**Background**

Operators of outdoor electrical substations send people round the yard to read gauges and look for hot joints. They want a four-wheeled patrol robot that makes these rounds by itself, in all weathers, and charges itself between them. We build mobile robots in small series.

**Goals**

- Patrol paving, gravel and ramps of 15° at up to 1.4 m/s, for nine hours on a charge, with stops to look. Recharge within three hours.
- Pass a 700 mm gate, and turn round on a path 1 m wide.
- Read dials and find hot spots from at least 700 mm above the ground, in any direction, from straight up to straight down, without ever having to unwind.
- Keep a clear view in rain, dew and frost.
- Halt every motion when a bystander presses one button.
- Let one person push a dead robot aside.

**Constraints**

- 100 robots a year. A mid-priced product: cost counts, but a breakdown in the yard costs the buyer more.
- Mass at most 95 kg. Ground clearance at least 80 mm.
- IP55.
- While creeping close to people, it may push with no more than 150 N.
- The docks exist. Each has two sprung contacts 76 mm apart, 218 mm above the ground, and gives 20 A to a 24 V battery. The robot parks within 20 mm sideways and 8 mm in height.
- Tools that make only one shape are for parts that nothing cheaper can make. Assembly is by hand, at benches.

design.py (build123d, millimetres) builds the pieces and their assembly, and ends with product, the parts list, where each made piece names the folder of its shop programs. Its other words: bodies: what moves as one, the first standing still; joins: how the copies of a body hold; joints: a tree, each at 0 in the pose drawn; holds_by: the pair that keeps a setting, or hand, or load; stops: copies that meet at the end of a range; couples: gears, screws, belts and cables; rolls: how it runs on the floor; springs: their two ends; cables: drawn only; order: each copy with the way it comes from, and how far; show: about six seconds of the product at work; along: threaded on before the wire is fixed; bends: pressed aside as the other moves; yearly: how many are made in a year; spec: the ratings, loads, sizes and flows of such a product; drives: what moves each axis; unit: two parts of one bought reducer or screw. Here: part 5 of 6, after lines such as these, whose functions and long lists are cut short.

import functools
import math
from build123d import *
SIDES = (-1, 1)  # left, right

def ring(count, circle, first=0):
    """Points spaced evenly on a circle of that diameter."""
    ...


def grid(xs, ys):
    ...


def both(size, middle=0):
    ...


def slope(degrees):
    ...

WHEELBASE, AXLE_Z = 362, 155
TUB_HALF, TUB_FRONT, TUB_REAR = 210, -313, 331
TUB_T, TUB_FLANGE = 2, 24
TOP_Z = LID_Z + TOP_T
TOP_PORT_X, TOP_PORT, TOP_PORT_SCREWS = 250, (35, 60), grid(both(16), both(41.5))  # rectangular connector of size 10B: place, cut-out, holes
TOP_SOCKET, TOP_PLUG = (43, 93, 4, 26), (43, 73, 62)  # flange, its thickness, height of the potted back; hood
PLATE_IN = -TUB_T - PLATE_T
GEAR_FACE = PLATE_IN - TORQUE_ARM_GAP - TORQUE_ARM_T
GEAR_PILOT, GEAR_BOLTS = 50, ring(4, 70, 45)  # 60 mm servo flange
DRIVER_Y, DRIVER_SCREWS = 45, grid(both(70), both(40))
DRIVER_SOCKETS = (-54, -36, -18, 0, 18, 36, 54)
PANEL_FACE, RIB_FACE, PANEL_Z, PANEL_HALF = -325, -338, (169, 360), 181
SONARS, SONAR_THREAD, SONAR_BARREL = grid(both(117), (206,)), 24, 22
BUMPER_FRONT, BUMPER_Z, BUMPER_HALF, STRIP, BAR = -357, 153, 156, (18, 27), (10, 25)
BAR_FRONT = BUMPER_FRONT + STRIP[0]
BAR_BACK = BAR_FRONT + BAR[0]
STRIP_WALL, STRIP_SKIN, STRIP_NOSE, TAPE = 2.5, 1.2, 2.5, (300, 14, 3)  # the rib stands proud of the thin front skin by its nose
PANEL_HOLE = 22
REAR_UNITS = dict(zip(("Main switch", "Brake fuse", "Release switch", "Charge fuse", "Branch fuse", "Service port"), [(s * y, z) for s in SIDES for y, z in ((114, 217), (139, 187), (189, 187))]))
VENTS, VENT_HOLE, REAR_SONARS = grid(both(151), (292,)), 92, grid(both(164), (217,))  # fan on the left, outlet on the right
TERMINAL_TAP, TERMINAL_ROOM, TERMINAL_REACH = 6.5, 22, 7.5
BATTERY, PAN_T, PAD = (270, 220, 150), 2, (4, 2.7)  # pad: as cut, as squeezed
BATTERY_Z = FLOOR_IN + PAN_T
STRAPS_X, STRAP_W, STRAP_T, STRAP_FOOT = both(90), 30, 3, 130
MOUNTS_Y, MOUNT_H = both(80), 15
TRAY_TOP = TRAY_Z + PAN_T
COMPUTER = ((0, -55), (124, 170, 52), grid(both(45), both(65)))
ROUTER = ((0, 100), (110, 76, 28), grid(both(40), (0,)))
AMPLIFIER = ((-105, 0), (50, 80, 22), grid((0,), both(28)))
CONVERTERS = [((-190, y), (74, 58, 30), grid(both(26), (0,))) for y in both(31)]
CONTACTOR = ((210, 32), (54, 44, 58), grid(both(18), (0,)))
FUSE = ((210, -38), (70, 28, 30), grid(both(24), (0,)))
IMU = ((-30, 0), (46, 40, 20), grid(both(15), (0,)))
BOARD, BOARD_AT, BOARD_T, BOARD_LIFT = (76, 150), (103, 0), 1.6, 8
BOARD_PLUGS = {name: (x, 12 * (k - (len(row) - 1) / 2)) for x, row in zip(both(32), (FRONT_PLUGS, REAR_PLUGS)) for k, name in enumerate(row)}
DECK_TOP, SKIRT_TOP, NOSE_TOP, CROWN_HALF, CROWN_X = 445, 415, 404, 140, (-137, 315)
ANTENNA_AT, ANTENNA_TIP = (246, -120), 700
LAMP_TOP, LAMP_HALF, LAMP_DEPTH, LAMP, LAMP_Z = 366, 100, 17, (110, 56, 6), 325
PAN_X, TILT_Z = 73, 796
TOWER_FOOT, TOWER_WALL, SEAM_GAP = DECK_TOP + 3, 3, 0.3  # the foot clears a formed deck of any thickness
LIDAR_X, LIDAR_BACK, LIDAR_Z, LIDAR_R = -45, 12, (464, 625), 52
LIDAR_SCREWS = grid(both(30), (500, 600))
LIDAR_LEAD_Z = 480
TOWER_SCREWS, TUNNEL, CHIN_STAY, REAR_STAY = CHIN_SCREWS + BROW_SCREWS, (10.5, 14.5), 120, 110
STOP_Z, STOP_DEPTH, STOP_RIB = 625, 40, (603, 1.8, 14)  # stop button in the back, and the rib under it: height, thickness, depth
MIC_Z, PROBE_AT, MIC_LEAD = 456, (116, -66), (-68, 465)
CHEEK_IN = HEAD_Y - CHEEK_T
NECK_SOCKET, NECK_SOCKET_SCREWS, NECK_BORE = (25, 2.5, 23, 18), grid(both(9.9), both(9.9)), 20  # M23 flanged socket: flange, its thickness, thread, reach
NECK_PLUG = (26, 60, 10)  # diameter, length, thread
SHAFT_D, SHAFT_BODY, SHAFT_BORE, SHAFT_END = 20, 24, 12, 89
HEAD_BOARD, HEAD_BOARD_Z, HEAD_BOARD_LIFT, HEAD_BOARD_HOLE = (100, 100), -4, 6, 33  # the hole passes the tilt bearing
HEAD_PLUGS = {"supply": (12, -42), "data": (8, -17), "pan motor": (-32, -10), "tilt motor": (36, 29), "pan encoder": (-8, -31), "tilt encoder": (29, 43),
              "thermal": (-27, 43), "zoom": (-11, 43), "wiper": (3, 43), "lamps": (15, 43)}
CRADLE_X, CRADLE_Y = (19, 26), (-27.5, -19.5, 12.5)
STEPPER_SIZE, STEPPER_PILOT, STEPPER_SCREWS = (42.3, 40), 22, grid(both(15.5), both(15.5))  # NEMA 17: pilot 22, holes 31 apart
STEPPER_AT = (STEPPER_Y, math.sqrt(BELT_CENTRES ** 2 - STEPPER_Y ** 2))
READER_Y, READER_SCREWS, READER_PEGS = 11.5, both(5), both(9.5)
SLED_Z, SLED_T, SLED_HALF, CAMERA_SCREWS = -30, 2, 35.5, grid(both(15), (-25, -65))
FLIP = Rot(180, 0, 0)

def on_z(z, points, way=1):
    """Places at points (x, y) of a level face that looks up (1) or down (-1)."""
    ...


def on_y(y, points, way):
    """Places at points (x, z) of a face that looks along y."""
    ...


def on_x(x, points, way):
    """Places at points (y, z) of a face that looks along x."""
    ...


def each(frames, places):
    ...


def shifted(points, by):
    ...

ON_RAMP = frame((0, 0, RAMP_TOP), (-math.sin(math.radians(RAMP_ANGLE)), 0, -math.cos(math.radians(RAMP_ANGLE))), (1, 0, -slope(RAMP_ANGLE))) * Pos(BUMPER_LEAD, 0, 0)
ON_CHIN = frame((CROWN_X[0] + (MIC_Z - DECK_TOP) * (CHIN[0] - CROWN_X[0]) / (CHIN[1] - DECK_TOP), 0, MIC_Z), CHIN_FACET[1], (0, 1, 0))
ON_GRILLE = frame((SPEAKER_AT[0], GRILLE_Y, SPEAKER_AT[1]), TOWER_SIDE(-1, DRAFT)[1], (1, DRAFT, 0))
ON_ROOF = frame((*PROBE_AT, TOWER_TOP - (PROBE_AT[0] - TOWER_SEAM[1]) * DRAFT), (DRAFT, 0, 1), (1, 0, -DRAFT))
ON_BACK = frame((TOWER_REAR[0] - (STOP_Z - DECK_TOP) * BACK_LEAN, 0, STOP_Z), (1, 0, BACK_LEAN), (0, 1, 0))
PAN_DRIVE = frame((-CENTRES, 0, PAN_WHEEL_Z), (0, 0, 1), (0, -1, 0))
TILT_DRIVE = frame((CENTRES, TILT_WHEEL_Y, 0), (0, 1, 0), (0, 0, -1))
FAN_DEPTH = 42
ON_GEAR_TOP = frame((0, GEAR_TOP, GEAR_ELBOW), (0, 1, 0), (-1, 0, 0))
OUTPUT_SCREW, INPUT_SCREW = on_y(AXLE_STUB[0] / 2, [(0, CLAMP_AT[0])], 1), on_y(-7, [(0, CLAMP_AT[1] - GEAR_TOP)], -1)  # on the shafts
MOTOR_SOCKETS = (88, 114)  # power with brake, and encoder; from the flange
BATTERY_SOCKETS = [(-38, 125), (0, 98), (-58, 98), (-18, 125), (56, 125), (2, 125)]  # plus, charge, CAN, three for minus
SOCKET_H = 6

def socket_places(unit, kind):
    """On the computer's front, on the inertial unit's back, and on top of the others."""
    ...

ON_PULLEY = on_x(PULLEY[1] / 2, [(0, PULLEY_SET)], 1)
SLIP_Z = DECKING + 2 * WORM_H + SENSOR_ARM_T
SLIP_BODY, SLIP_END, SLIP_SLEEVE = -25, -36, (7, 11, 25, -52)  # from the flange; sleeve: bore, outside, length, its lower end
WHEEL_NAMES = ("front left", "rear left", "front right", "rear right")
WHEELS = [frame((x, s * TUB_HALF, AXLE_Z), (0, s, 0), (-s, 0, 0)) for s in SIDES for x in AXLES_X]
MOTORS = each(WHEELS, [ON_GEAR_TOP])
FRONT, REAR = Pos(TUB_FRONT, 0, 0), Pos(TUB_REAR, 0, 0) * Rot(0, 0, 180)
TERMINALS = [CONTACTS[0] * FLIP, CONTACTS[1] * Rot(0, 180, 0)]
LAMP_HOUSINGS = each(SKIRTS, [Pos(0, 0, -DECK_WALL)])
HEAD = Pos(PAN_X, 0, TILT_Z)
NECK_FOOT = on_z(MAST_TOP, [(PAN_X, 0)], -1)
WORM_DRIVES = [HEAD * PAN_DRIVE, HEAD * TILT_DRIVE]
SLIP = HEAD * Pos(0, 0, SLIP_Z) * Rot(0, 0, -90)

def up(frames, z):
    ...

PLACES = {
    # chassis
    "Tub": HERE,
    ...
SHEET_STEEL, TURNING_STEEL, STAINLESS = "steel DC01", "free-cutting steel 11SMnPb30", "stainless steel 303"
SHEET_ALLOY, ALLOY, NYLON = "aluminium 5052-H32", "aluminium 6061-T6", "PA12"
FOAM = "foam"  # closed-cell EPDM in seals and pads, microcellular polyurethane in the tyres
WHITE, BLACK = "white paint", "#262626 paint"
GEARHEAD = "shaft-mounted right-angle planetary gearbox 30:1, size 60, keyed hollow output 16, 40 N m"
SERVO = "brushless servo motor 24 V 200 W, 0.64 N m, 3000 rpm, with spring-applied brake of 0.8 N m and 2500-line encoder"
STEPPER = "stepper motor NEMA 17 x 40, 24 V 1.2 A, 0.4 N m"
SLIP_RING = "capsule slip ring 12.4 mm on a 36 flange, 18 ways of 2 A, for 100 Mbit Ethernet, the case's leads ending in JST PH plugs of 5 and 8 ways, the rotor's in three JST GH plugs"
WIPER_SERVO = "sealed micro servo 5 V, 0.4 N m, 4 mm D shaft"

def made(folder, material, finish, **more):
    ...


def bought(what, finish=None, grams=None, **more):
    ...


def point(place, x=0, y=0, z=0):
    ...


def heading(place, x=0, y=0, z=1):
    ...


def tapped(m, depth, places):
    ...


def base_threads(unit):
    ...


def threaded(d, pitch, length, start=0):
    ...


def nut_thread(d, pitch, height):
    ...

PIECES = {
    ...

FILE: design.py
    "Gearhead": bought(GEARHEAD, "aluminium", 1350, threads=tapped(5, 11, on_z(GEAR_FACE, GEAR_BOLTS)) + tapped(4, 12, each([ON_GEAR_TOP], on_z(0, GEAR_BOLTS)))),
    "Gearhead output": bought(GEARHEAD, "steel", 380, threads=tapped(5, 6, up(OUTPUT_SCREW, 6))),
    "Output set screw": bought("ISO4026 M5x5"),
    "Gearhead input": bought(GEARHEAD, "steel", 170, threads=tapped(4, 5, up(INPUT_SCREW, 5))),
    "Input set screw": bought("ISO4026 M4x4"),
    "Gearhead screw": bought("ISO7380 M5x12"),
    "Torque arm": made("torque_arm", "structural steel S355", "zinc steel"),
    "Torque bush": bought("bonded bush 6 x 20 x 12 with steel core and shell, 300 N/mm across", "steel", 14),
    "Bush screw": bought("ISO4762 M6x20"),
    "Servo motor": bought(SERVO, "black paint", 1200),
    "Servo rotor": bought(SERVO, "steel", 350),
    "Motor screw": bought("ISO4762 M4x16"),
    "Servo driver": bought("dual brushless servo driver 24 V, 2 x 12 A, 2 x 30 A peak, CAN, two-channel safe torque off, brake outputs on a supply of their own, logic, pre-charge, brake-release and forward-limit inputs", "dark grey paint", 620),
    "Driver screw": bought("ISO4762 M4x10"),
    "Bearing housing": made("bearing_housing", ALLOY, BLACK),
    "Housing O-ring": bought("ORING 58x2"),
    "Housing screw": bought("ISO4762 M6x20", "stainless steel"),
    "Wheel bearing inner ring": bought("BEARING 6205"),
    "Wheel bearing outer ring": bought("BEARING 6205"),
    "Axle": made("axle", "steel C45", "nickel"),  # the seal's land is induction hardened and ground before plating
    "Axle spacer": made("axle_spacer", TURNING_STEEL, "blackened steel"),
    "Axle circlip": bought("circlip DIN 471 25x1.2", "blackened steel", 2, flexible=True, material="spring steel"),
    "Housing circlip": bought("circlip DIN 472 52x2", "blackened steel", 8, flexible=True, material="spring steel"),
    "Axle seal": bought("radial lip seal 30x52x7 with dust lip and stainless spring", "black rubber", 15, material="rubber NBR"),
    "Stub key": bought("parallel key DIN 6885 A 5x5x25", "steel", 5),
    "Hub key": bought("parallel key DIN 6885 A 6x6x14", "steel", 4),
    "Hub": made("hub", "steel C45", "zinc steel"),
    "Hub nut": bought("self-locking flange nut DIN 6926 M12", "steel", 21, threads=nut_thread(12, 1.75, 15.6)),
    "Rim": made("rim", "aluminium A356", "#a2a2a6 paint"),
    "Tyre": made("tyre", FOAM, "#242424 rubber"),
    "Rim screw": bought("ISO10642 M8x20", "stainless steel"),
    "Hub cap": made("hub_cap", NYLON, "#bcbcbe plastic"),
    # front panel and bumper
    "Front panel": made("front_panel", "ASA", "#303030 plastic"),
    "Panel boss": made("panel_boss", NYLON, "black plastic"),
    "Boss insert": bought("INSERT M4x6"),
    "Panel screw": bought("ISO4762 M4x8"),
    "Sonar": bought("ultrasonic range sensor M24x1.5, 12 V 0.3 W, with 5 V trigger and echo lines, IP67", "light grey plastic", 45, threads=threaded(SONAR_THREAD, 1.5, 9)),
    "Sonar seal": bought("EPDM foam washer 24.5 x 29.5 x 2", "black rubber", 0.1, material=FOAM),
    "Sonar nut": bought("panel nut M24x1.5", "black plastic", 4, threads=nut_thread(SONAR_THREAD, 1.5, 5)),
    "Bumper bar": made("bumper_bar", ALLOY, BLACK),
    "Bumper strip": made("bumper_strip", "rubber EPDM", "#2c2c2c rubber"),
    "Strip cap": made("strip_cap", "rubber EPDM", "#2c2c2c rubber"),
    "Tape switch": bought("pressure-sensing tape switch 14 x 300, normally closed, 0.1 N a mm, 24 V 1 A, potted lead, IP67", "black plastic", 20),
    "Bumper arm": made("bumper_arm", ALLOY, BLACK),
    "Bar screw": bought("ISO10642 M4x16", "stainless steel"),
    "Bumper guide": made("bumper_guide", "acetal (POM)", "black plastic"),
    "Guide nut": bought("CLINCH M5"),
    "Guide washer": bought("ISO7089 M5", "stainless steel"),
    "Guide screw": bought("ISO4762 M5x20", "stainless steel"),
    "Bumper rod": made("bumper_rod", STAINLESS, "stainless steel"),
    "Rod washer": bought("large washer ISO 7093 M5", "stainless steel", 1.4),
    "Rod screw": bought("ISO4762 M5x10", "stainless steel"),
    "Bumper stop": made("bumper_stop", "mild steel S235", BLACK),
    "Bumper spring": made("bumper_spring", "stainless steel 304", "stainless steel"),
    # rear wall
    "Main switch": bought("battery isolator switch 22 mm, 24 V 100 A, IP65", "black plastic", 110, threads=threaded(PANEL_HOLE, 1, 16)),
    "Release switch": bought("key switch 22 mm, key held while on, one normally open and one positively opening normally closed contact, 24 V 3 A, IP65", "black plastic", 60, threads=threaded(PANEL_HOLE, 1, 16)),
    **{name: bought(f"panel fuse holder 22 mm with {amps} A 32 V fuse, IP67", "black plastic", 30, threads=threaded(PANEL_HOLE, 1, 16)) for name, amps in (("Branch fuse", 15), ("Brake fuse", 3), ("Charge fuse", 30))},
    "Service port": bought("RJ45 bulkhead socket 22 mm with cap, IP67", "black plastic", 25, threads=threaded(PANEL_HOLE, 1, 16)),
    "Panel nut": bought("panel nut M22x1", "black plastic", 3, threads=nut_thread(PANEL_HOLE, 1, 5)),
    "Filter fan": bought("filter fan 24 V 4 W with thermostat, 30 m3/h, for a 92 x 92 cut-out, IP55", "black plastic", 220),
    "Outlet filter": bought("outlet filter vent for a 92 x 92 cut-out, IP55", "black plastic", 70),
    "Hatch standoff": bought("STANDOFF M4x6", "stainless steel"),
    "Hatch seal": made("hatch_seal", FOAM, "black rubber"),
    "Hatch": made("hatch", SHEET_ALLOY, BLACK),
    "Brake inlet": bought("two-pole bulkhead inlet 22 mm with cap and 3 A fuse, 24 V, IP67", "black plastic", 30, threads=threaded(PANEL_HOLE, 1, 16)),
    "Inlet nut": bought("panel nut M22x1", "black plastic", 3, threads=nut_thread(PANEL_HOLE, 1, 5)),
    "Hatch washer": bought("NYLON M4", "black plastic"),
    "Hatch screw": bought("ISO7380 M4x10", "stainless steel"),
    "Charging block": made("charging_block", NYLON, "black plastic"),
    "Charging contact": made("charging_contact", "brass C360", "nickel"),
    "Contact washer": bought("ISO7089 M4"),
    "Contact screw": bought("ISO4762 M4x8"),
    "Ring terminal": bought("ring terminal M5 for 4 mm2, angled, tinned copper", "nickel", 2),
    "Terminal washer": bought("ISO7089 M5"),
    "Terminal spring washer": bought("conical spring washer DIN 6796 M5", "stainless steel", 0.7),  # drawn pressed flat
    "Terminal screw": bought("ISO4762 M5x8", "stainless steel"),
    "Block insert": bought("INSERT M4x6"),
    "Block screw": bought("ISO4762 M4x8"),
    # supply and electronics
    "Battery tray": made("battery_tray", SHEET_ALLOY, "aluminium"),
    "Battery": bought("LiFePO4 battery pack 25.6 V 50 Ah, 100 A, with two handles, protection board, thermistor, CAN gauge and ideal-diode charge port", "#27406b plastic", 14000),
    "Battery strap": made("battery_strap", SHEET_STEEL, "zinc steel"),
    "Strap pad": made("strap_pad", FOAM, "black rubber"),
    "Strap nut": bought("CLINCH M6"),
    "Strap screw": bought("ISO4762 M6x12"),
    "Mount stud": bought("STUD M5x8"),
    "Rubber mount": bought("anti-vibration mount 20 x 15, M5 female both ends", "black rubber", 14, threads=tapped(5, 7, [FLIP, Pos(0, 0, MOUNT_H)])),
    "Electronics tray": made("electronics_tray", SHEET_ALLOY, "aluminium"),
    "Tray screw": bought("ISO7380 M5x8"),
    "Computer": bought("fanless industrial computer 12 V 35 W", "dark grey paint", 1700, threads=base_threads(COMPUTER)),
    "Router": bought("5.8 GHz radio router with 5-port switch, 12 V 8 W", "light grey paint", 380, threads=base_threads(ROUTER)),
    "Amplifier": bought("audio amplifier 12 V 10 W", "black paint", 120, threads=base_threads(AMPLIFIER)),
    "Contactor": bought("DC contactor 100 A with mirror contact, coil 24 V 4 W", "black plastic", 330, threads=base_threads(CONTACTOR)),
    "Fuse holder": bought("bolt-down fuse holder with 80 A 32 V fuse", "black plastic", 70, threads=base_threads(FUSE)),
    "Converter 24 V": bought("isolated DC-DC converter, 18 to 36 V in, 24 V 150 W out", "aluminium", 330, threads=base_threads(CONVERTERS[0])),
    "Converter 12 V": bought("isolated DC-DC converter, 18 to 36 V in, 12 V 120 W out", "aluminium", 330, threads=base_threads(CONVERTERS[1])),
    "Floor unit screw": bought("ISO7380 M4x8", "stainless steel"),
    "Tray unit screw": bought("ISO7380 M4x8"),
    "Control board": made("control_board", "FR4", "green plastic"),
    "Board standoff": bought("STANDOFF M3x10"),
    "Board screw": bought("ISO4762 M3x8"),
    "Inertial unit": bought("inertial measurement unit 12 V 1 W, CAN, IP67", "orange paint", 70, threads=base_threads(IMU)),
    "Inertial unit screw": bought("ISO7380 M4x12"),
    # deck
    "Deck": made("deck", "ASA", WHITE),
    "Deck post": made("deck_post", NYLON, "grey plastic"),
    "Post insert": bought("INSERT M5x10"),
    "Post washer": bought("ISO7089 M5"),
    "Post screw": bought("ISO4762 M5x12"),
    "Deck washer": bought("ISO7089 M5", "stainless steel"),
    "Deck screw": bought("ISO7380 M5x12", "stainless steel"),
    "Skirt bead": made("skirt_bead", "ASA", WHITE),
    "Long lens": made("long_lens", "acrylic", "#2c4a7c plastic"),
    "Middle lens": made("middle_lens", "acrylic", "#2c4a7c plastic"),
    "Short lens": made("short_lens", "acrylic", "#2c4a7c plastic"),
    "Lamp housing": made("lamp_housing", NYLON, "white plastic"),
    "Status lamp": bought("potted LED lamp module 24 V 1.5 W", "white plastic", 45),
    "Antenna": bought("5.8 GHz whip antenna with M16 bulkhead base", "black plastic", 110, threads=threaded(16, 1, 16)),
    "Antenna nut": bought("panel nut M16x1", "nickel", 8, threads=nut_thread(16, 1, 5)),
    # pedestal
    "Mast": made("mast", "mild steel S235", BLACK),
    "Mast screw": bought("ISO4762 M6x16", "stainless steel"),
    "Lidar shield": made("lidar_shield", SHEET_STEEL, BLACK),
    "Shield grommet": bought("cable grommet for a 10 hole in 2 sheet", "black rubber", 0.5, material="rubber EPDM"),
    "Lidar": bought("outdoor 2D lidar, 270 degrees, 24 V 10 W, IP67", "#161616 plastic", 1100, threads=tapped(5, 10, on_x(LIDAR_BACK - LIDAR_X, LIDAR_SCREWS, 1))),
    "Lidar screw": bought("ISO4762 M5x12", "stainless steel"),
    "Pedestal front": made("pedestal_front", "ASA", WHITE),
    "Pedestal rear": made("pedestal_rear", "ASA", WHITE),
    "Pedestal insert": bought("INSERT M4x6"),
    "Chin standoff": bought("hexagon standoff M4x120, male and female", "steel", 38, threads=threaded(4, 0.7, 6) + tapped(4, 10, [Pos(0, 0, CHIN_STAY)])),
    "Rear standoff": bought("hexagon standoff M4x110, male and female", "steel", 35, threads=threaded(4, 0.7, 8) + tapped(4, 10, [Pos(0, 0, REAR_STAY)])),
    "Pedestal screw": bought("ISO4762 M4x10", "stainless steel"),
    "Stop button": bought("emergency stop button 22 mm, latching, three normally closed contacts with positive opening, 24 V 3 A, potted lead, IP67 front and back", "red plastic", 70, threads=threaded(PANEL_HOLE, 1, 16)),
    "Button nut": bought("panel nut M22x1", "black plastic", 3, threads=nut_thread(PANEL_HOLE, 1, 5)),
    "Speaker": bought("waterproof loudspeaker 50 mm, 8 ohm 3 W", "black plastic", 30),
    "Microphone": bought("waterproof microphone M8, 5 V", "black plastic", 5, threads=threaded(8, 1.25, 14)),
    "Air probe": bought("temperature and humidity probe M8, 5 V", "black plastic", 6, threads=threaded(8, 1.25, 9)),
    "Sensor nut": bought("ISO4035 M8"),
    # pan axis
    "Pan base": made("pan_base", ALLOY, WHITE),
    "Neck seal": made("neck_seal", FOAM, "white rubber"),
    "Neck socket": bought("flanged socket M23, 19 ways of 8 A, shielded, with gasket, IP67", "nickel", 38, threads=threaded(NECK_SOCKET[2], 1, NECK_PLUG[2], NECK_SOCKET[3])),
    "Neck socket screw": bought("ISO4762 M2.5x6", "stainless steel"),
    "Neck plug": bought("keyed plug M23, 19 ways of 8 A, shielded, with a gland for three leads, IP67", "nickel", 85, threads=nut_thread(NECK_SOCKET[2], 1, NECK_PLUG[2] - 2)),
    "Neck screw": bought("ISO4762 M6x12", "stainless steel"),
    "Pan spindle": made("pan_spindle", STAINLESS, "stainless steel"),
    "Spindle screw": bought("ISO4762 M4x12", "stainless steel"),
    "Pan housing": made("pan_housing", ALLOY, "aluminium"),
    "Pan bearing inner ring": bought("BEARING 6805"),
    "Pan bearing outer ring": bought("BEARING 6805"),
    "Pan inner spacer": made("pan_inner_spacer", STAINLESS, "stainless steel"),
    "Pan outer spacer": made("pan_outer_spacer", ALLOY, "aluminium"),
    "Pan seal": bought("radial lip seal 28x37x4", "black rubber", 3, material="rubber NBR"),
    "Pan wheel spacer": made("pan_wheel_spacer", STAINLESS, "stainless steel"),
    "Spindle nut": bought("bearing locknut KM4 M20x1", "steel", 19, threads=nut_thread(SHAFT_D, 1, 6)),
    "Head floor": made("head_floor", ALLOY, WHITE),
    "Pan housing screw": bought("ISO10642 M4x12"),
    "Slip ring": bought(SLIP_RING, "black plastic", 14),
    "Slip ring rotor": bought(SLIP_RING, "black plastic", 4),
    "Slip ring sleeve": bought("silicone tube 7 x 11, 25 long", "white rubber", 1.6, material="silicone"),  # the rotor's flexible coupling
    "Slip ring screw": bought("ISO4762 M2.5x5"),
    # worm drives: pan first, then tilt
    "Worm cradle": made("worm_cradle", ALLOY, "aluminium"),
    "Worm": bought("worm shaft module 1, one start, right hand, case-hardened to 60 HRC, flanks and 10 k5 journals ground", "steel", 50, material="case-hardening steel 16MnCr5"),
    "Worm bearing inner ring": bought("BEARING 6800"),
    "Worm bearing outer ring": bought("BEARING 6800"),
    "Worm shim": bought("shim rings 16 x 19, 0.5 in all", "steel", 0.3),  # chosen to leave the worm 0.02 of end play
    "Motor plate": made("motor_plate", SHEET_ALLOY, "aluminium"),
    "Motor plate screw": bought("ISO7380 M3x10"),
    "Stepper": bought(STEPPER, "black paint", 205, threads=tapped(3, 5.5, on_z(0, STEPPER_SCREWS, -1))),
    "Stepper rotor": bought(STEPPER, "steel", 75),
    "Stepper washer": bought("ISO7089 M3"),
    "Stepper screw": bought("ISO4762 M3x8"),
    "Motor pulley": bought("timing pulley 2GT, 20 teeth, bore 5", "aluminium", 6, threads=tapped(3, 5.5, ON_PULLEY)),
    "Motor set screw": bought("ISO4026 M3x5"),
    "Worm pulley": bought("timing pulley 2GT, 20 teeth, bore 8", "aluminium", 5, threads=tapped(3, 4, ON_PULLEY)),
    "Worm set screw": bought("ISO4026 M3x4"),
    "Belt": bought("timing belt 140-2GT, 6 wide", "black rubber", 1.2, material="rubber CR"),
    "Worm wheel": bought("throated worm wheel module 1, 50 teeth, bore 20 H7 with keyway, paired with its ground worm", "bronze", 185, material="phosphor bronze"),
    "Wheel key": bought("parallel key DIN 6885 A 4x4x12", "steel", 1.4),
    "Encoder ring": bought("magnetic encoder ring 46 x 34 x 2", "dark grey plastic", 7),
    "Encoder reader": bought("absolute magnetic encoder read head 17 bit, 5 V", "black plastic", 5, threads=tapped(2.5, 6, on_z(0, grid(READER_SCREWS, (0,))))),
    "Sensor arm": made("sensor_arm", SHEET_STEEL, "zinc steel"),
    "Reader screw": bought("ISO4762 M2.5x6"),
    "Cradle screw": bought("ISO4762 M4x45"),
    "Cradle dowel": bought("ISO2338 5x45"),
    # tilt axis
    "Left cheek": made("left_cheek", ALLOY, WHITE),
    "Right cheek": made("right_cheek", ALLOY, WHITE),
    "Cheek dowel": bought("ISO2338 3x12"),
    "Cheek screw": bought("ISO10642 M3x20", "stainless steel"),
    "Tilt bearing inner ring": bought("BEARING 6804"),
    "Tilt bearing outer ring": bought("BEARING 6804"),
    "Tilt seal": bought("radial lip seal 20x28x4", "black rubber", 2, material="rubber NBR"),
    "Tilt wave washer": bought("wave spring washer 26.5 x 31.6 x 0.5 for a 6804, 1.6 high when free, 90 N at 0.7", "blackened steel", 0.9, flexible=True, material="spring steel"),
    "Tilt shaft": made("tilt_shaft", STAINLESS, "stainless steel"),
    "Stop pin": bought("ISO2338 5x12"),
    "Tilt wheel spacer": made("tilt_wheel_spacer", STAINLESS, "stainless steel"),
    "Head board": made("head_board", "FR4", "green plastic"),
    "Head standoff": bought("hexagon standoff M3x6, male and female", "brass", 1.3, threads=threaded(3, 0.5, 4) + tapped(3, 5, [Pos(0, 0, HEAD_BOARD_LIFT)])),
    "Head board screw": bought("ISO4762 M3x5"),
    "Cover seal": bought("self-adhesive EPDM foam tape 8 x 1.5", "light grey rubber", 1, material=FOAM),
    "Sill seal": bought("self-adhesive EPDM foam tape 3 x 1.5", "light grey rubber", 0.2, material=FOAM),
    "Head cover": made("head_cover", SHEET_ALLOY, WHITE),
    "Cover screw": bought("ISO7380 M3x8", "stainless steel"),
    "Cover front screw": bought("ISO10642 M3x8", "white paint"),
    # pods: left first, then right
    "Pod tube": made("pod_tube", "aluminium 6063-T6", WHITE),
    "Pod hub": made("pod_hub", ALLOY, "aluminium"),
    "Shaft O-ring": bought("ORING 20x1.5"),
    "Spigot O-ring": bought("ORING 27.5x1.5"),
    "Pod hub screw": bought("ISO10642 M4x12", "stainless steel"),
    "Pod set screw": bought("ISO4026 M5x16", "stainless steel"),
    "Pod gasket": made("pod_gasket", "rubber EPDM", "white rubber"),
    "Thermal cap": made("thermal_cap", ALLOY, WHITE),
    "Camera cap": made("camera_cap", ALLOY, WHITE),
    "Rear cap": made("rear_cap", ALLOY, WHITE),
    "Cap screw": bought("ISO10642 M3x12", "white paint"),
    "Window gasket": made("window_gasket", "rubber EPDM", "black rubber"),
    "Thermal window": bought("germanium window 55 x 4, hard carbon coated", "#141414 paint", 51, material="glass"),
    "Camera window": bought("stepped window of coated glass, 55 x 4 with a step of 48 x 3.6", "#141414 paint", 40, material="glass"),
    "Window ring": made("window_ring", SHEET_ALLOY, "aluminium"),
    "Window screw": bought("ISO4762 M3x8"),
    "Window heater": bought("self-adhesive ring heater 47.5 x 40, 12 V 2 W, self-limiting PTC foil, 50 C at most", "orange plastic", 0.4),
    "Desiccant": bought("self-adhesive silica gel sachet 25 g", "white plastic", 26),
    "Camera sled": made("camera_sled", SHEET_ALLOY, "aluminium"),
    "Sled screw": bought("ISO4762 M3x8"),
    "Thermal imager": bought("thermal network camera core 640 x 480 with 25 mm lens, 12 V 3 W", "black paint", 260, threads=tapped(3, 6, on_y(SLED_Z, CAMERA_SCREWS, -1))),
    "Zoom camera": bought("network zoom camera block 30x, 1080p, 12 V 5 W", "black paint", 290, threads=tapped(3, 6, on_y(SLED_Z, CAMERA_SCREWS, -1))),
    "Camera screw": bought("ISO7380 M3x6"),
    "Pod lamp": bought("sealed infrared LED lamp 10 mm, 12 V 1 W", "black plastic", 4),
    "Wiper motor": bought(WIPER_SERVO, "black plastic", 22),
    "Wiper shaft": bought(WIPER_SERVO, "stainless steel", 4),
    "Wiper screw": bought("ISO4762 M2.5x6"),
    "Wiper hub": made("wiper_hub", NYLON, "black plastic"),
    "Wiper arm": made("wiper_arm", "stainless spring steel 301", "blackened steel", flexible=True),
    "Arm screw": bought("ISO7380 M3x5", "blackened steel"),
    "Blade carrier": made("blade_carrier", NYLON, "black plastic"),
    "Blade pin": bought("ISO2338 3x12", "stainless steel"),
    "Wiper blade": made("wiper_blade", "rubber EPDM", "black rubber"),
    "Wiper insert": bought("INSERT M3x4"),
    "Wiper set screw": bought("ISO4026 M3x5", "stainless steel"),
    "Sunshield": made("sunshield", SHEET_ALLOY, WHITE),
    "Shield spacer": bought("spacer 3.2 x 7 x 12, polyamide", "black plastic", 0.4),
    "Shield screw": bought("ISO7380 M3x18", "stainless steel"),
}

# ---------------------------------------------------------------- bodies, joins and order


def copies(*names, share=(0, 1)):
    """The copies of those pieces; share (k, n) takes the k-th of n equal runs of each."""
    k, n = share
    return [f"{name}-{i + 1}" for name in names for i in range(k * len(PLACES[name]) // n, (k + 1) * len(PLACES[name]) // n)]


def paired(name, host, how, share=(0, 1)):
    """Joins each copy of a piece to its copy of the host."""
    guests, hosts = copies(name, share=share), copies(host, share=share)
    return [[guest, hosts[i * len(hosts) // len(guests)], how] for i, guest in enumerate(guests)]


def put(name, way=1, travel=40, share=(0, 1), **more):
    """Steps that bring a piece's copies in: along their own z (way 1 or -1), or all from one direction."""
    steps = {}
    for copy in copies(name, share=share):
        own = isinstance(way, int) and heading(PLACES[name][int(copy.rpartition("-")[2]) - 1], z=way)
        steps.setdefault(tuple(own or way), []).append(copy)
    return [{"put": names, **(more or {"from": list(direction), "travel": travel})} for direction, names in steps.items()]


def together(names, way, travel, share=(0, 1)):
    """The parts of one bought unit."""
    return [{"put": copies(*names, share=share), "from": list(way), "travel": travel}]


def rings(bearing):
    return f"{bearing} inner ring", f"{bearing} outer ring"


def group(name, *steps, way=None, travel=None, path=None):
    """Built aside, then put in as one."""
    return [{"group": name, "steps": [step for some in steps for step in some]}, {"put": [f"@{name}"], **({"path": path} if path else {"from": list(way), "travel": travel})}]


def first(*names, share=(0, 1)):
    return [{"put": copies(*names, share=share)}]


ABOVE, BELOW, AHEAD, BEHIND, LEFT, RIGHT = (0, 0, 1), (0, 0, -1), (-1, 0, 0), (1, 0, 0), (0, -1, 0), (0, 1, 0)
PAN, TILT = (0, 2), (1, 2)  # shares of the pieces that both axes have


def drive_side(k):
    side = (k, 2)
    return group(f"drive side {k + 1}", first("Drive plate", share=side), put("Servo driver", share=side), put("Driver screw", share=side), path=[[0, -SIDES[k] * (TUB_FLANGE + 2), 0], [0, 0, 300]]) + put("Plate screw", share=side)


def gearmotor(k):
    wheel, inward = (k, 4), heading(WHEELS[k], z=-1)
    arm = group(f"torque arm {k + 1}", first("Torque arm", share=wheel), put("Torque bush", 1, 15, wheel), way=heading(WHEELS[k]), travel=20)
    return group(f"gearmotor {k + 1}", first("Gearhead", "Gearhead output", "Gearhead input", share=wheel), arm, put("Gearhead screw", share=wheel), together(("Servo motor", "Servo rotor"), ABOVE, 50, wheel),
                 put("Motor screw", travel=140, share=wheel), put("Input set screw", share=wheel), path=[[0, 40 * inward[1], 0], [0, 0, 300]]) + [
        *put("Bush screw", share=wheel, path=[[0, 80 * inward[1], 0], [0, 0, 300]]), *put("Output set screw", 1, 240, wheel)]


def axle_unit(k):
    wheel, out, inward = (k, 4), heading(WHEELS[k]), heading(WHEELS[k], z=-1)
    axle = group(f"axle {k + 1}", first("Axle", share=wheel), together(rings("Wheel bearing"), inward, 100, (2 * k + 1, 8)), put("Axle spacer", -1, 90, wheel),
                 together(rings("Wheel bearing"), inward, 80, (2 * k, 8)), put("Axle circlip", -1, 60, wheel), put("Stub key", heading(WHEELS[k], 1, 0, 0), 10, wheel), way=out, travel=110)
    return group(f"cartridge {k + 1}", first("Bearing housing", share=wheel), axle, put("Housing circlip", 1, 60, wheel), put("Axle seal", 1, 60, wheel), put("Housing O-ring", -1, 60, wheel), way=out, travel=70) + [
        *put("Housing screw", 1, 70, wheel), *put("Hub key", heading(WHEELS[k], 1, 0, 0), 10, wheel), *put("Hub", 1, 50, wheel), *put("Hub nut", share=wheel)]


def road_wheel(k):
    wheel = (k, 4)
    return group(f"wheel {k + 1}", first("Rim", share=wheel), put("Tyre", 1, 80, wheel), way=heading(WHEELS[k]), travel=90) + put("Rim screw", share=wheel) + put("Hub cap", share=wheel)


def worm_drive(axis):
    k, drive = axis[0], WORM_DRIVES[axis[0]]
    along, back = heading(drive, 1, 0, 0), heading(drive, 0, -1, 0)
    worm = group(f"worm {k + 1}", first("Worm", share=axis), together(rings("Worm bearing"), heading(drive, -1, 0, 0), 15, (2 * k, 4)), together(rings("Worm bearing"), along, 35, (2 * k + 1, 4)), way=along, travel=60)
    return [*group(f"worm drive {k + 1}", first("Worm cradle", share=axis), worm, put("Worm shim", 1, 30, axis), put("Motor plate", 1, 30, axis), put("Motor plate screw", 1, 25, axis), way=back, travel=50),
            *group(f"encoder {k + 1}", first("Sensor arm", share=axis), put("Encoder reader", -1, 20, axis), put("Reader screw", share=axis), path=[heading(drive, z=15), heading(drive, 0, -80, 0)]),
            *put("Cradle dowel", 1, 60, axis), *put("Cradle screw", 1, 60, axis), *together(("Stepper", "Stepper rotor"), heading(drive, -1, 0, 0), 30, axis), *put("Stepper washer", 1, 25, axis), *put("Stepper screw", 1, 25, axis),
            *put("Worm pulley", 1, 25, axis), *put("Worm set screw", 1, 25, axis), *put("Motor pulley", 1, 25, axis), *put("Motor set screw", 1, 25, axis), *put("Belt", share=axis, in_place="wound")]


def worm_wheel(axis, way):
    return group(f"worm wheel {axis[0] + 1}", first("Worm wheel", share=axis), put("Encoder ring", 1, 10, axis), way=way, travel=80)


def pod(k):
    side, front, rear = (k, 2), (k, 4), (k + 2, 4)
    cap, pane, camera = (("Thermal cap", "Thermal window", "Thermal imager"), ("Camera cap", "Camera window", "Zoom camera"))[k]
    wiper = [*put("Pod lamp"), *together(("Wiper motor", "Wiper shaft"), BEHIND, 40), *put("Wiper screw"),
             *group("wiper", first("Wiper hub"), put("Wiper insert"), put("Wiper arm"), put("Arm screw"), group("blade", first("Blade carrier"), put("Wiper blade", BEHIND, 10), way=BEHIND, travel=20), put("Blade pin", 1, 20), way=AHEAD, travel=25),
             *put("Wiper set screw")] if k else []
    face = group(f"pod front {k + 1}", first(cap), put("Window gasket", -1, 20, (2 * k, 4)), group(f"pane {k + 1}", first(pane), put("Window heater", share=side), way=BEHIND, travel=20),
                 put("Window gasket", -1, 20, (2 * k + 1, 4)), put("Window ring", share=side), put("Window screw", share=side), wiper,
                 group(f"camera {k + 1}", first("Camera sled", share=side), put(camera, ABOVE), put("Camera screw", share=side), way=BEHIND, travel=30), put("Sled screw", share=side), way=AHEAD, travel=120)
    return [*group(f"pod {k + 1}", first("Pod tube", share=side), group(f"pod hub {k + 1}", first("Pod hub", share=side), put("Shaft O-ring", -1, 10, side), put("Spigot O-ring", -1, 10, side), way=(0, -SIDES[k], 0), travel=20),
                   put("Pod hub screw", share=side), put("Pod gasket", share=front), face, put("Cap screw", share=front),
                   put("Pod gasket", share=rear), group(f"pod rear {k + 1}", first("Rear cap", share=side), put("Desiccant", share=side), way=BEHIND, travel=40), put("Cap screw", share=rear), way=(0, SIDES[k], 0), travel=30),
            *put("Pod set screw", 1, 60, side), *put("Shield spacer", share=side), *put("Sunshield", 1, 80, side), *put("Shield screw", share=side)]


HEAD_STEPS = [
    *first("Head floor"), *put("Cheek dowel"),
    *group("pan bearings", first("Pan housing"), together(rings("Pan bearing"), ABOVE, 40, (0, 2)), put("Pan inner spacer"), put("Pan outer spacer"), together(rings("Pan bearing"), ABOVE, 40, (1, 2)), put("Pan seal"), way=BELOW, travel=20),
    *put("Pan housing screw"), *put("Pan spindle", BELOW, 90), *put("Pan wheel spacer", 1, 50), *put("Wheel key", RIGHT, 10, PAN), *worm_wheel(PAN, ABOVE), *put("Spindle nut"),
    *put("Pan base", BELOW), *put("Spindle screw"), *worm_drive(PAN), *group("slip ring", first("Slip ring", "Slip ring rotor"), put("Slip ring sleeve", BELOW, 20), way=ABOVE, travel=110), *put("Slip ring screw"),
    *put("Neck socket"), *put("Neck socket screw"), *put("Neck seal", BELOW),
    # both bearings are pressed on the shaft by their inner rings, and slide into the cheeks; the seals go on last, over a sleeve that covers the flats
    *group("tilt axis", first("Left cheek"),
           group("tilt shaft", first("Tilt shaft"), put("Stop pin"), put("Wheel key", ABOVE, 10, TILT), worm_wheel(TILT, LEFT), put("Tilt wheel spacer", LEFT, 50),
                 *[together(rings("Tilt bearing"), (0, side, 0), 40, (k, 2)) for k, side in enumerate(SIDES)], way=RIGHT, travel=45), worm_drive(TILT),
           group("right cheek", first("Right cheek"), put("Tilt wave washer", LEFT, 15), put("Head standoff"), put("Head board"), put("Head board screw"), way=RIGHT, travel=50), way=ABOVE, travel=110),
    *put("Cheek screw"), *put("Tilt seal", 1, 25),
    # each pod's leads are fed through the shaft, out of its notch, and plugged in while the head is still open
    *pod(0), *pod(1), *put("Sill seal", ABOVE, 140), *put("Cover seal", ABOVE, 140), *put("Head cover", ABOVE, 140), *put("Cover screw"), *put("Cover front screw"),
]

TOP_STEPS = [
    *first("Top plate"), *put("Lid nut"), *put("Pilot pin"), *put("Lid rail"), *put("Cross rail", BELOW), *put("Rail screw"), *put("Top socket"), *put("Top socket screw"), *put("Inertial unit"), *put("Inertial unit screw"),
    *[step for k in range(4) for step in group(f"post {k + 1}", first("Deck post", share=(k, 4)), put("Post insert", share=(k, 4)), way=ABOVE, travel=20)], *put("Post washer"), *put("Post screw"),
    *group("deck", first("Deck"), put("Skirt bead"), put("Long lens"), put("Middle lens"), put("Short lens"),
           *[group(f"lamp {k + 1}", first("Lamp housing", share=(k, 2)), put("Status lamp", share=(k, 2)), way=(0, -SIDES[k], 0), travel=30) for k in range(2)],
           put("Antenna"), put("Antenna nut"), way=ABOVE, travel=200), *put("Deck washer"), *put("Deck screw"),
    *group("mast", first("Mast"), put("Lidar shield", AHEAD), put("Shield grommet", 1, 10), put("Lidar", AHEAD), put("Lidar screw", 1, 120), group("head", HEAD_STEPS, way=ABOVE, travel=40), put("Neck screw"),
           put("Neck plug", path=[[0, 0, -15], [70, 0, 0]]), way=ABOVE, travel=130), *put("Mast screw", 1, 120),
    *group("pedestal front", first("Pedestal front"), put("Pedestal insert"), put("Chin standoff", 1, 15), put("Microphone"), put("Sensor nut", 1, 15, (0, 2)), way=AHEAD, travel=220), *put("Rear standoff"),
    *group("pedestal rear", first("Pedestal rear"), put("Speaker", -1, 20), put("Air probe"), put("Sensor nut", share=(1, 2), path=[[0, 0, -7], [0, 20, 0]]), put("Stop button", 1, 60), put("Button nut", 1, 60),
           path=[[112, 0, 0], [0, 0, 20]]), *put("Pedestal screw", 1, 60),
]

HATCH_STEPS = [
    *first("Hatch"), *put("Dock grommet", 1, 10), *put("Brake inlet", 1, 60), *put("Inlet nut", 1, 60),
    *group("charging block", first("Charging block"), put("Block insert"), put("Charging contact"),
           *[put(name, 1, 60) for name in ("Contact washer", "Contact screw", "Ring terminal", "Terminal washer", "Terminal spring washer", "Terminal screw")], way=BEHIND, travel=20), *put("Block screw"),
]

ORDER = [
    *first("Tub"), *put("Front wall", AHEAD, 100), *put("Rear wall", BEHIND, 100), *[{"put": copies("Lid lug")[k::2] + copies("Lifting grip")[k::2], "from": [0, side, 0], "travel": 20} for k, side in enumerate(SIDES)], *put("Bumper stop", AHEAD),
    *put("Guide nut", 1, 10), *put("Strap nut", 1, 10), *put("Hatch standoff", -1, 10), *put("Bumper grommet", 1, 10), *put("Sonar grommet", 1, 10),
    *group("front panel", first("Front panel"), *[group(f"boss {k + 1}", first("Panel boss", share=(k, 4)), put("Boss insert", share=(k, 4)), way=BEHIND, travel=20) for k in range(4)],
           put("Sonar seal", share=(0, 2)), put("Sonar", 1, 60, (0, 2)), put("Sonar nut", 1, 60, (0, 2)), way=AHEAD, travel=60), *put("Panel screw"),
    *[step for name in REAR_UNITS for step in put(name, 1, 60)], *[step for k, side in enumerate(SIDES) for step in put("Panel nut", share=(k, 2), path=[[-60, 0, 0], [0, -side * 40, 0], [0, 0, 220]])],
    *put("Filter fan", 1, 60), *put("Outlet filter", 1, 60), *put("Sonar seal", share=(1, 2)), *put("Sonar", 1, 60, (1, 2)), *put("Sonar nut", 1, 60, (1, 2)),
    *drive_side(0), *drive_side(1), *[step for k in range(4) for step in axle_unit(k) + gearmotor(k)],
    *put("Bumper guide", BELOW), *put("Guide washer"), *put("Guide screw"), *put("Bumper spring", AHEAD),
    *group("bumper", first("Bumper bar"), put("Bumper arm", BEHIND), put("Bar screw"),
           group("safety edge", first("Bumper strip"), put("Tape switch", LEFT, 320), put("Strip cap", LEFT, 10, (0, 2)), put("Strip cap", RIGHT, 10, (1, 2)), way=AHEAD, travel=20), way=AHEAD, travel=80),
    *put("Bumper rod", 1, 260), *put("Rod washer"), *put("Rod screw"),
    *[step for name in ("Converter 24 V", "Converter 12 V", "Contactor", "Fuse holder") for step in put(name, 1, 290)], *put("Floor unit screw"),
    *put("Battery tray", 1, 290), *put("Battery", 1, 290),
    *[step for k in range(2) for step in group(f"strap {k + 1}", first("Battery strap", share=(k, 2)), put("Mount stud", -1, 15, (k, 2)), put("Strap pad", 1, 15, (k, 2)), put("Rubber mount", share=(k, 2)), way=ABOVE, travel=290)],
    *put("Strap screw", 1, 290),
    *group("electronics", first("Electronics tray"), put("Board standoff", -1, 20), put("Computer"), put("Router"), put("Amplifier"), put("Tray unit screw"), put("Control board"), put("Board screw"), way=ABOVE, travel=130), *put("Tray screw", 1, 120),
    *put("Lid seal"), *group("top", TOP_STEPS, way=ABOVE, travel=130),
    *[step for k in range(4) for step in road_wheel(k)], *put("Lid washer", 1, 280), *put("Lid screw", 1, 280),
    *put("Top plug", path=[[0, 0, -60], [160, 0, 0]]), *put("Hatch seal", 1, 30), *group("hatch", HATCH_STEPS, way=BEHIND, travel=30), *put("Hatch washer"), *put("Hatch screw"),
]

TURNING = ("Gearhead output", "Output set screw", "Axle", "Axle spacer", "Axle circlip", "Wheel bearing inner ring", "Stub key", "Hub key", "Hub", "Hub nut", "Rim", "Tyre", "Rim screw", "Hub cap")
SPINNING, ROTOR = ("Worm", "Worm bearing inner ring", "Worm pulley", "Worm set screw"), ("Stepper rotor", "Motor pulley", "Motor set screw")
KEYED = ("Worm wheel", "Wheel key", "Encoder ring")
BODIES = {
    "chassis": copies("Tub"),
    **{f"{name} wheel": copies(*TURNING, share=(k, 4)) for k, name in enumerate(WHEEL_NAMES)},
    **{f"{name} rotor": copies("Servo rotor", "Gearhead input", "Input set screw", share=(k, 4)) for k, name in enumerate(WHEEL_NAMES)},
    "bumper": copies("Bumper bar", "Bumper strip", "Strip cap", "Tape switch", "Bumper arm", "Bar screw", "Bumper rod", "Rod washer", "Rod screw"),
    "head": copies("Head floor", "Pan housing", "Pan bearing outer ring", "Pan outer spacer", "Pan seal", "Pan housing screw", "Slip ring", "Slip ring screw", "Worm cradle", "Worm bearing outer ring", "Worm shim",
                   "Motor plate", "Motor plate screw", "Stepper", "Stepper washer", "Stepper screw", "Belt", "Encoder reader", "Sensor arm", "Reader screw", "Cradle screw", "Cradle dowel",
                   "Left cheek", "Right cheek", "Cheek dowel", "Cheek screw", "Tilt bearing outer ring", "Tilt wave washer", "Tilt seal", "Head board", "Head standoff",
                   "Head board screw", "Cover seal", "Sill seal", "Head cover", "Cover screw", "Cover front screw"),
    "pan worm": copies(*SPINNING, share=PAN),
    "tilt worm": copies(*SPINNING, share=TILT),
    "pan rotor": copies(*ROTOR, share=PAN),
    "tilt rotor": copies(*ROTOR, share=TILT),
    "pods": copies("Tilt shaft", "Stop pin", "Tilt bearing inner ring", "Tilt wheel spacer", "Pod tube", "Pod hub", "Shaft O-ring", "Spigot O-ring", "Pod hub screw", "Pod set screw", "Pod gasket", "Thermal cap", "Camera cap", "Rear cap", "Cap screw", "Window gasket",
                   "Thermal window", "Camera window", "Window ring", "Window screw", "Window heater", "Desiccant", "Camera sled", "Sled screw", "Thermal imager", "Zoom camera", "Camera screw", "Pod lamp", "Wiper motor", "Wiper screw", "Sunshield", "Shield spacer", "Shield screw") + copies(*KEYED, share=TILT),
    "wiper": copies("Wiper shaft", "Wiper hub", "Wiper arm", "Arm screw", "Wiper insert", "Wiper set screw"),
    "blade": copies("Blade carrier", "Blade pin", "Wiper blade"),
}

# Assembly compounds are not drawn. Every screw, set screw and the spindle's nut is set with medium threadlocker, except those of lid and hatch. Screws and clinch nuts that pass a wall of the tub, head or pods,
# the bearing housings' and the spindle's flanges, the cheeks' feet, the wiper servo's boss and the tape switch's lead are bedded in sealant; the hub nuts get 30 N m, the spindle's nut 15.
# All screws whose heads lie outside the seals are stainless.
# Each worm is set to 0.05 of backlash with its wheel, and packed with tacky polyglycol worm-gear grease
JOINS = [
    *[join for name, host in (("Front wall", "Tub"), ("Rear wall", "Tub"), ("Lid lug", "Tub"), ("Lifting grip", "Tub"), ("Bumper stop", "Front wall")) for join in paired(name, host, "weld")],  # MIG; the walls all round
    # clinched into sheet, or melted into plastic with their knurls
    *[join for name, host in (("Lid nut", "Top plate"), ("Guide nut", "Tub"), ("Strap nut", "Tub"), ("Hatch standoff", "Rear wall"), ("Mount stud", "Battery strap"), ("Board standoff", "Electronics tray"),
                              ("Boss insert", "Panel boss"), ("Block insert", "Charging block"), ("Post insert", "Deck post"), ("Pedestal insert", "Pedestal front"), ("Wiper insert", "Wiper hub")) for join in paired(name, host, "press")],
    # dowels and lip seals are sold oversize, and drawn at the size of their holes
    *[join for name, host in (("Cheek dowel", "Head floor"), ("Wheel bearing inner ring", "Axle"), ("Wheel bearing outer ring", "Bearing housing"), ("Axle seal", "Bearing housing"),
                              ("Pan bearing inner ring", "Pan spindle"), ("Pan bearing outer ring", "Pan housing"), ("Pan seal", "Pan housing"), ("Worm bearing inner ring", "Worm"),
                              ("Tilt bearing inner ring", "Tilt shaft"), ("Stop pin", "Tilt shaft"), ("Torque bush", "Torque arm"),
                              ("Slip ring sleeve", "Slip ring rotor"), ("Slip ring sleeve", "Pan spindle")) for join in paired(name, host, "press")],
    *[[f"{name}-{k + 1}", f"{host}-1", how] for k, host in enumerate(("Left cheek", "Right cheek")) for name, how in (("Tilt seal", "press"), ("Cover seal", "glue"))],
    *[[dowel, f"{host}-1", "press"] for axis, host in ((PAN, "Head floor"), (TILT, "Left cheek")) for dowel in copies("Cradle dowel", share=axis)],
    *[join for name, host in (("Top plug", "Top socket"), ("Shield grommet", "Lidar shield"), ("Dock grommet", "Hatch"), ("Bumper grommet", "Front wall"),
                              ("Sonar grommet", "Front wall"), ("Filter fan", "Rear wall"), ("Outlet filter", "Rear wall"), ("Hub cap", "Hub"), ("Axle circlip", "Axle"), ("Housing circlip", "Bearing housing")) for join in paired(name, host, "snap")],
    *[join for name, host in (("Tyre", "Rim"), ("Panel boss", "Front panel"), ("Bumper strip", "Bumper bar"), ("Tape switch", "Bumper strip"), ("Strip cap", "Bumper strip"), ("Strap pad", "Battery strap"), ("Lid seal", "Tub"), ("Hatch seal", "Rear wall"),
                              ("Skirt bead", "Deck"), ("Long lens", "Deck"), ("Middle lens", "Deck"), ("Short lens", "Deck"), ("Lamp housing", "Deck"), ("Status lamp", "Lamp housing"), ("Speaker", "Pedestal rear"),
                              ("Encoder ring", "Worm wheel"), ("Sill seal", "Head floor"), ("Neck seal", "Pan base"), ("Desiccant", "Rear cap"),
                              ("Pod lamp", "Camera cap"), ("Blade pin", "Blade carrier"), ("Wiper blade", "Blade carrier")) for join in paired(name, host, "glue")],
    *[[f"Worm bearing outer ring-{2 * k + 1}", f"Worm cradle-{k + 1}", "glue"] for k in range(2)],  # the far ring, with medium retaining compound
    *[[f"Window heater-{k + 1}", f"{kind} window-1", "glue"] for k, kind in enumerate(("Thermal", "Camera"))],
]



def lead(d, finish, *corners, body="chassis", change=None):
    """A cable along straight runs with rounded corners. change: (corner, body) where it passes to another body."""
    points = [Vector(corner) for corner in corners]
    ways = [(b - a).normalized() for a, b in zip(points, points[1:])]
    marks = [(0, points[0], ways[0])]
    for k, (a, b) in enumerate(zip(ways, ways[1:]), 1):
        reach = 3.25 * d * slope(a.get_angle(b) / 2)
        marks += [(k, points[k] - a * reach, a), (k, points[k] + b * reach, b)]
    marks.append((len(ways), points[-1], ways[-1]))
    marks = [mark for mark, before in zip(marks, [None, *marks]) if not before or (mark[1] - before[1]).length > 1]
    rounded = lambda vector, digits: [round(v, digits) + 0 for v in vector]
    return {"d": d, "finish": f"{finish} rubber", "through": [[change[1] if change and k >= change[0] else body, rounded(p, 2), rounded(way, 4)] for k, p, way in marks]}


def over(z, start, *rest):
    """Corners of a run that rises from a socket, crosses at height z and comes down on the next."""
    *between, end = rest
    corners = [start, *[(p[0], p[1], z) for p in (start, *between, end)], end]
    return [here for here, before in zip(corners, [None, *corners]) if not before or math.dist(here, before) > 1]


def laid(d, finish, start, end, z, *turns, **bodies):
    """start and end are the first corners from each socket; between them the lead crosses at height z, by way of those points."""
    return lead(d, finish, *start[:-1], *over(z, start[-1], *turns, end[-1]), *end[-2::-1], **bodies)


def sockets(name, unit, kind):
    return [point(PLACES[name][0] * at, z=SOCKET_H) for at in socket_places(unit, kind)]


def plugged(socket, run):
    """From a socket that looks along x: the socket, and the corner so far beyond it."""
    return [socket, (socket[0] + run, *socket[1:])]


def behind(name, side, run):
    """From a terminal on the back of a unit in the rear wall, and so far forward."""
    y, z = REAR_UNITS[name]
    return plugged((TUB_REAR - 48, y + side * 5, z), -run)


def port(y, z):
    """On the front of the top's socket, or of its plug under the plate."""
    return plugged((TOP_PORT_X - TOP_PLUG[0] / 2, y, z), -20)


def from_plug(d, finish, y, end, z, *turns):
    return laid(d, finish, port(y, z), end, z, *turns)


def to_socket(d, finish, start, y, z):
    return laid(d, finish, start, port(y, z), z)


def in_head(*corners):
    return [point(HEAD, *corner) for corner in corners]


def to_head_board(plug, run=12):
    x, z = HEAD_PLUGS[plug]
    face = CHEEK_IN - HEAD_BOARD_LIFT - BOARD_T
    return [(x, face - run, z + HEAD_BOARD_Z), (x, face, z + HEAD_BOARD_Z)]


PLUG = {name: point(PLACES["Control board"][0], x, y, BOARD_T) for name, (x, y) in BOARD_PLUGS.items()}
PLUS, CHARGE, GAUGE, *MINUS = [(BATTERY[0] / 2 + 10, y, BATTERY_Z + z) for y, z in BATTERY_SOCKETS]
PC, HUB, AMP = sockets("Computer", COMPUTER, "computer"), sockets("Router", ROUTER, "router"), sockets("Amplifier", AMPLIFIER, "amplifier")
DC24, DC12 = (sockets(f"Converter {volts} V", unit, "converter") for volts, unit in zip((24, 12), CONVERTERS))
RELAY, FUSED = sockets("Contactor", CONTACTOR, "contactor"), sockets("Fuse holder", FUSE, "fuse")
DRIVER_SIDE = TUB_HALF + PLATE_IN - 17


def driver_socket(side, k):
    """Counted along the driver itself: the right one is the left one turned half round."""
    return (-side * DRIVER_SOCKETS[k], side * DRIVER_SIDE, AXLE_Z + DRIVER_Y + 58)


def power_leads():
    plus, minus = (point(at, TERMINAL_REACH, 0, 10) for at in TERMINALS)
    charge_plus, charge_minus = ((CHARGE[0], y, CHARGE[2]) for y in both(2.5))
    fused_lug = tuple(Vector(FUSED[1]) + Vector(5.5, 0, -2))
    inlet_plus, inlet_minus = (plugged(point(PLACES["Brake inlet"][0], y, 0, -26), -15) for y in both(5))
    key_y, key_z = REAR_UNITS["Release switch"]
    return [
        lead(7, "red", PLUS, (*FUSED[0][:2], PLUS[2]), FUSED[0]),
        lead(3, "red", *behind("Brake fuse", -1, 15), *behind("Release switch", 1, 15)[::-1]),
        lead(3, "green", *over(312, (STRAPS_X[1], MOUNTS_Y[1], TRAY_TOP + 2.75), (STRAPS_X[1], 160, 150)), (STRAPS_X[1], STRAP_FOOT, 150), (STRAPS_X[1], STRAP_FOOT, BATTERY_Z + STRAP_T + 6)),
        lead(4, "red", *over(165, DC24[0], DC12[0])),
        lead(4, "black", *over(165, DC24[1], DC12[1])),
        lead(2.5, "black", *over(165, DC24[1], DC24[2])),
        laid(7, "red", behind("Main switch", -1, 23), [FUSED[1]], 216),
        laid(7, "red", behind("Main switch", 1, 19), [RELAY[1]], 216),
        laid(6, "red", [RELAY[0]], [driver_socket(-1, 4)], 291, (140, -80)),
        laid(6, "black", plugged(MINUS[0], 36), [driver_socket(-1, 3)], 298, (130, -105)),
        laid(6, "red", [RELAY[3]], [driver_socket(1, 4)], 318, (50, 150)),
        laid(6, "black", plugged(MINUS[1], 21), [driver_socket(1, 3)], 291, (135, 85)),
        laid(4.5, "red", plugged(plus, -60), behind("Charge fuse", -1, 21), 217),
        laid(4.5, "red", behind("Charge fuse", 1, 16), plugged(charge_plus, 19), 248),
        laid(4.5, "black", plugged(minus, -60), plugged(charge_minus, 16), 181),
        laid(4, "red", behind("Branch fuse", -1, 15), [RELAY[4]], 215),
        laid(4, "red", behind("Branch fuse", 1, 93), [DC24[0]], 336),
        laid(4, "red", behind("Brake fuse", 1, 13), plugged(fused_lug, 15), 186),
        laid(4, "black", plugged(MINUS[2], 15), [DC24[1]], 342),
        laid(4, "yellow", behind("Release switch", -1, 15), [PLUG["brake release"]], 342),
        laid(3, "violet", plugged(GAUGE, 19), [PLUG["battery"]], 308),
        laid(3, "red", inlet_plus, plugged((TUB_REAR - 48, key_y, key_z + 6), -11), 240),
        laid(3, "black", inlet_minus, [(MINUS[2][0], MINUS[2][1] + 4, MINUS[2][2] - 4)], MINUS[2][2] - 4),
    ]


def drive_leads():
    leads = []
    for motor in MOTORS:
        for d, finish, along, socket_at in ((7, "orange", MOTOR_SOCKETS[0], 6), (5, "green", MOTOR_SOCKETS[1], 5)):
            x, y, z = point(motor, 0, 40, along)
            end = driver_socket(math.copysign(1, y), socket_at if x * y < 0 else 6 - socket_at)
            leads.append(lead(d, finish, (x, y, z), (x, end[1], z), (*end[:2], z), end))
    return [
        *leads,
        laid(6, "violet", [PLUG["left driver"]], [driver_socket(-1, 2)], 317, (70, -140)),
        laid(6, "violet", [PLUG["right driver"]], [driver_socket(1, 2)], 326),
    ]


def chassis_leads():
    ramp, (fan_y, fan_z) = FRONT * ON_RAMP, VENTS[0]
    front, rear = [(PANEL_FACE + 48, *at) for at in SONARS], [(TUB_REAR - 48, *at) for at in REAR_SONARS]
    fan, service = (TUB_REAR - FAN_DEPTH, fan_y + 38, fan_z + 38), (TUB_REAR - 26, *REAR_UNITS["Service port"])
    edge = [(BAR_FRONT - STRIP_WALL, 0, BUMPER_Z), (BAR_BACK + 10, 0, BUMPER_Z), (BAR_BACK + 10, 0, point(ramp, z=30)[2]), point(ramp, z=30), point(ramp, z=-45)]
    return [
        laid(4, "black", plugged(PC[0], -30), [DC12[2]], 316),
        laid(4, "black", [DC12[3]], [PLUG["12 V"]], 347),
        laid(4, "black", [DC24[3]], [PLUG["24 V"]], 342, (55, -40)),
        laid(3, "black", [PLUG["router"]], [HUB[6]], 332),
        laid(3, "black", [PLUG["amplifier"]], [AMP[0]], 342, (25, -20)),
        laid(3, "grey", plugged(PC[4], -30), [PLUG["computer"]], 342),
        laid(4, "blue", plugged(PC[2], -30), [HUB[1]], 352),
        laid(3, "grey", plugged(PC[1], -30), [AMP[2]], 352),
        laid(4, "yellow", [PLUG["contactor"]], [RELAY[2]], 312),
        laid(3, "black", plugged(fan, -12), [PLUG["fan"]], 351),
        laid(4, "blue", plugged(service, -15), [HUB[5]], 335),
        laid(4, "grey", plugged(front[0], 37), [PLUG["left sonar"]], 343),
        laid(4, "grey", plugged(front[1], 15), [PLUG["right sonar"]], 342),
        laid(4, "grey", plugged(rear[0], -15), [PLUG["left rear sonar"]], 312, (205, -65)),
        laid(4, "grey", plugged(rear[1], -15), [PLUG["right rear sonar"]], 342),
        laid(2.5, "yellow", edge, [PLUG["bumper"]], 312, (-105, 35), body="bumper", change=(2, "chassis")),
    ]


def plug_leads():
    """From the top's plug to the tray."""
    return [
        from_plug(4, "black", -17, [PLUG["head"]], 328),
        from_plug(3, "blue", 30, [HUB[4]], 346),
        from_plug(3, "blue", 26, [HUB[3]], 346),
        from_plug(4, "black", -11, [PLUG["lidar"]], 326),
        from_plug(4, "blue", 15, [HUB[2]], 342),
        from_plug(5, "yellow", 15, [PLUG["stop button"]], 326),
        from_plug(3, "grey", 7, [AMP[1]], 342, (185, 10)),
        from_plug(3, "grey", 27, [PLUG["probe"]], 326),
        from_plug(3, "grey", -30, plugged(PC[3], -30), 346),
        from_plug(3, "violet", 24, [PLUG["inertial unit"]], 330),
        from_plug(3, "black", 27, [HUB[0]], 332, (60, 50)),
        from_plug(3, "white", -30, [PLUG["left lamp"]], 326, (150, -30)),
        from_plug(3, "white", 28, [PLUG["right lamp"]], 326),
    ]


def pedestal_leads():
    """From all that stands on the top plate to the back of its socket; those of the pedestal come down inside the mast."""
    speaker, probe, button = point(ON_GRILLE, 0, -14, -TOWER_WALL - 8), point(ON_ROOF, 3, 0, -8.7), point(ON_BACK, 0, 3 / 2 - PANEL_HOLE / 2, 6 - STOP_DEPTH)
    lidar = [plugged((LIDAR_BACK + 10, y, LIDAR_LEAD_Z), run) for y, run in ((3, 18), (-3, 26))]
    neck = [[(x, y, z) for z in (point(PLACES["Neck plug"][0], z=NECK_PLUG[1])[2], 560)] for x, y in shifted(ring(3, 9), (PAN_X, 0))]
    speaker = [speaker, (speaker[0] + 4, -63, speaker[2]), (135, -50, 505), (135, -20, 490), (105, -20, 470)]
    probe = [probe, (127.5, -60, probe[2]), (127.5, -35, 666), (112, -30, 630), (112, -30, 580)]
    microphone = [point(ON_CHIN, z=-14), point(ON_CHIN, z=-24), (-80, MIC_LEAD[0], 460), (-20, *MIC_LEAD), (40, *MIC_LEAD), (130, -62, MIC_LEAD[1]), (130, -38, 457), (95, -38, 457)]
    end_z, lamp_x, lamp_z = TOP_Z + 12, TOP_PORT_X - 9, 2.5 - LAMP_DEPTH + LAMP[2] / 2 + 0.5
    lamps = [lead(3, "white", point(housing, 0, LAMP_Z + LAMP[1] / 2, lamp_z), (*point(housing, 0, end_z, lamp_z)[:2], end_z), (0, side * 100, end_z), (lamp_x, side * 100, end_z), (lamp_x, side * TOP_PLUG[1] / 2, end_z))
             for housing, side in zip(LAMP_HOUSINGS, SIDES)]
    return [
        *lamps,
        lead(3, "black", (*ANTENNA_AT, DECK_TOP - 16), (*ANTENNA_AT, end_z), (ANTENNA_AT[0], -TOP_PLUG[1] / 2, end_z)),
        lead(4.5, "black", point(SLIP, z=SLIP_END), point(NECK_FOOT[0], z=-8)),
        to_socket(4, "black", neck[0], -16, 413),
        to_socket(3, "blue", neck[1], 21, 413),
        to_socket(3, "blue", neck[2], -21, 413),
        to_socket(4, "black", lidar[0], 28, 413),
        to_socket(4, "blue", lidar[1], 17, 410),
        to_socket(5, "yellow", [button], 0, 413),
        to_socket(3, "grey", speaker, -25, 413),
        to_socket(3, "grey", probe, -30, 413),
        to_socket(3, "grey", microphone, -30, 409),
        to_socket(3, "violet", plugged(*sockets("Inertial unit", IMU, "imu"), 83), 0, 400),
    ]


def head_leads():
    ring_top, socket_x, reader = SLIP_Z + 2.5, CRADLE_X[1] - STEPPER_SIZE[1] - 4, (READER_Y + 2.7, 14.5)
    pan, tilt = (functools.partial(point, drive) for drive in (PAN_DRIVE, TILT_DRIVE))
    runs = [(3, "black", (-2, 2, ring_top), (-2, 2, -15.5), (-2, 33, -15.5), *to_head_board("supply")),
            (3, "blue", (2, -2, ring_top), (2, -2, -15.5), (8, 24, -15.5), *to_head_board("data")),
            (3, "black", pan(socket_x, *STEPPER_AT), pan(socket_x - 8, *STEPPER_AT), *to_head_board("pan motor")),
            (3, "black", tilt(socket_x, *STEPPER_AT), tilt(socket_x - 12, *STEPPER_AT), *to_head_board("tilt motor"))]
    runs += [(2, "green", drive(-12, *reader), drive(-34, *reader), *to_head_board(plug)) for drive, plug in ((pan, "pan encoder"), (tilt, "tilt encoder"))]
    return [lead(d, finish, *in_head(*corners), body="head") for d, finish, *corners in runs]
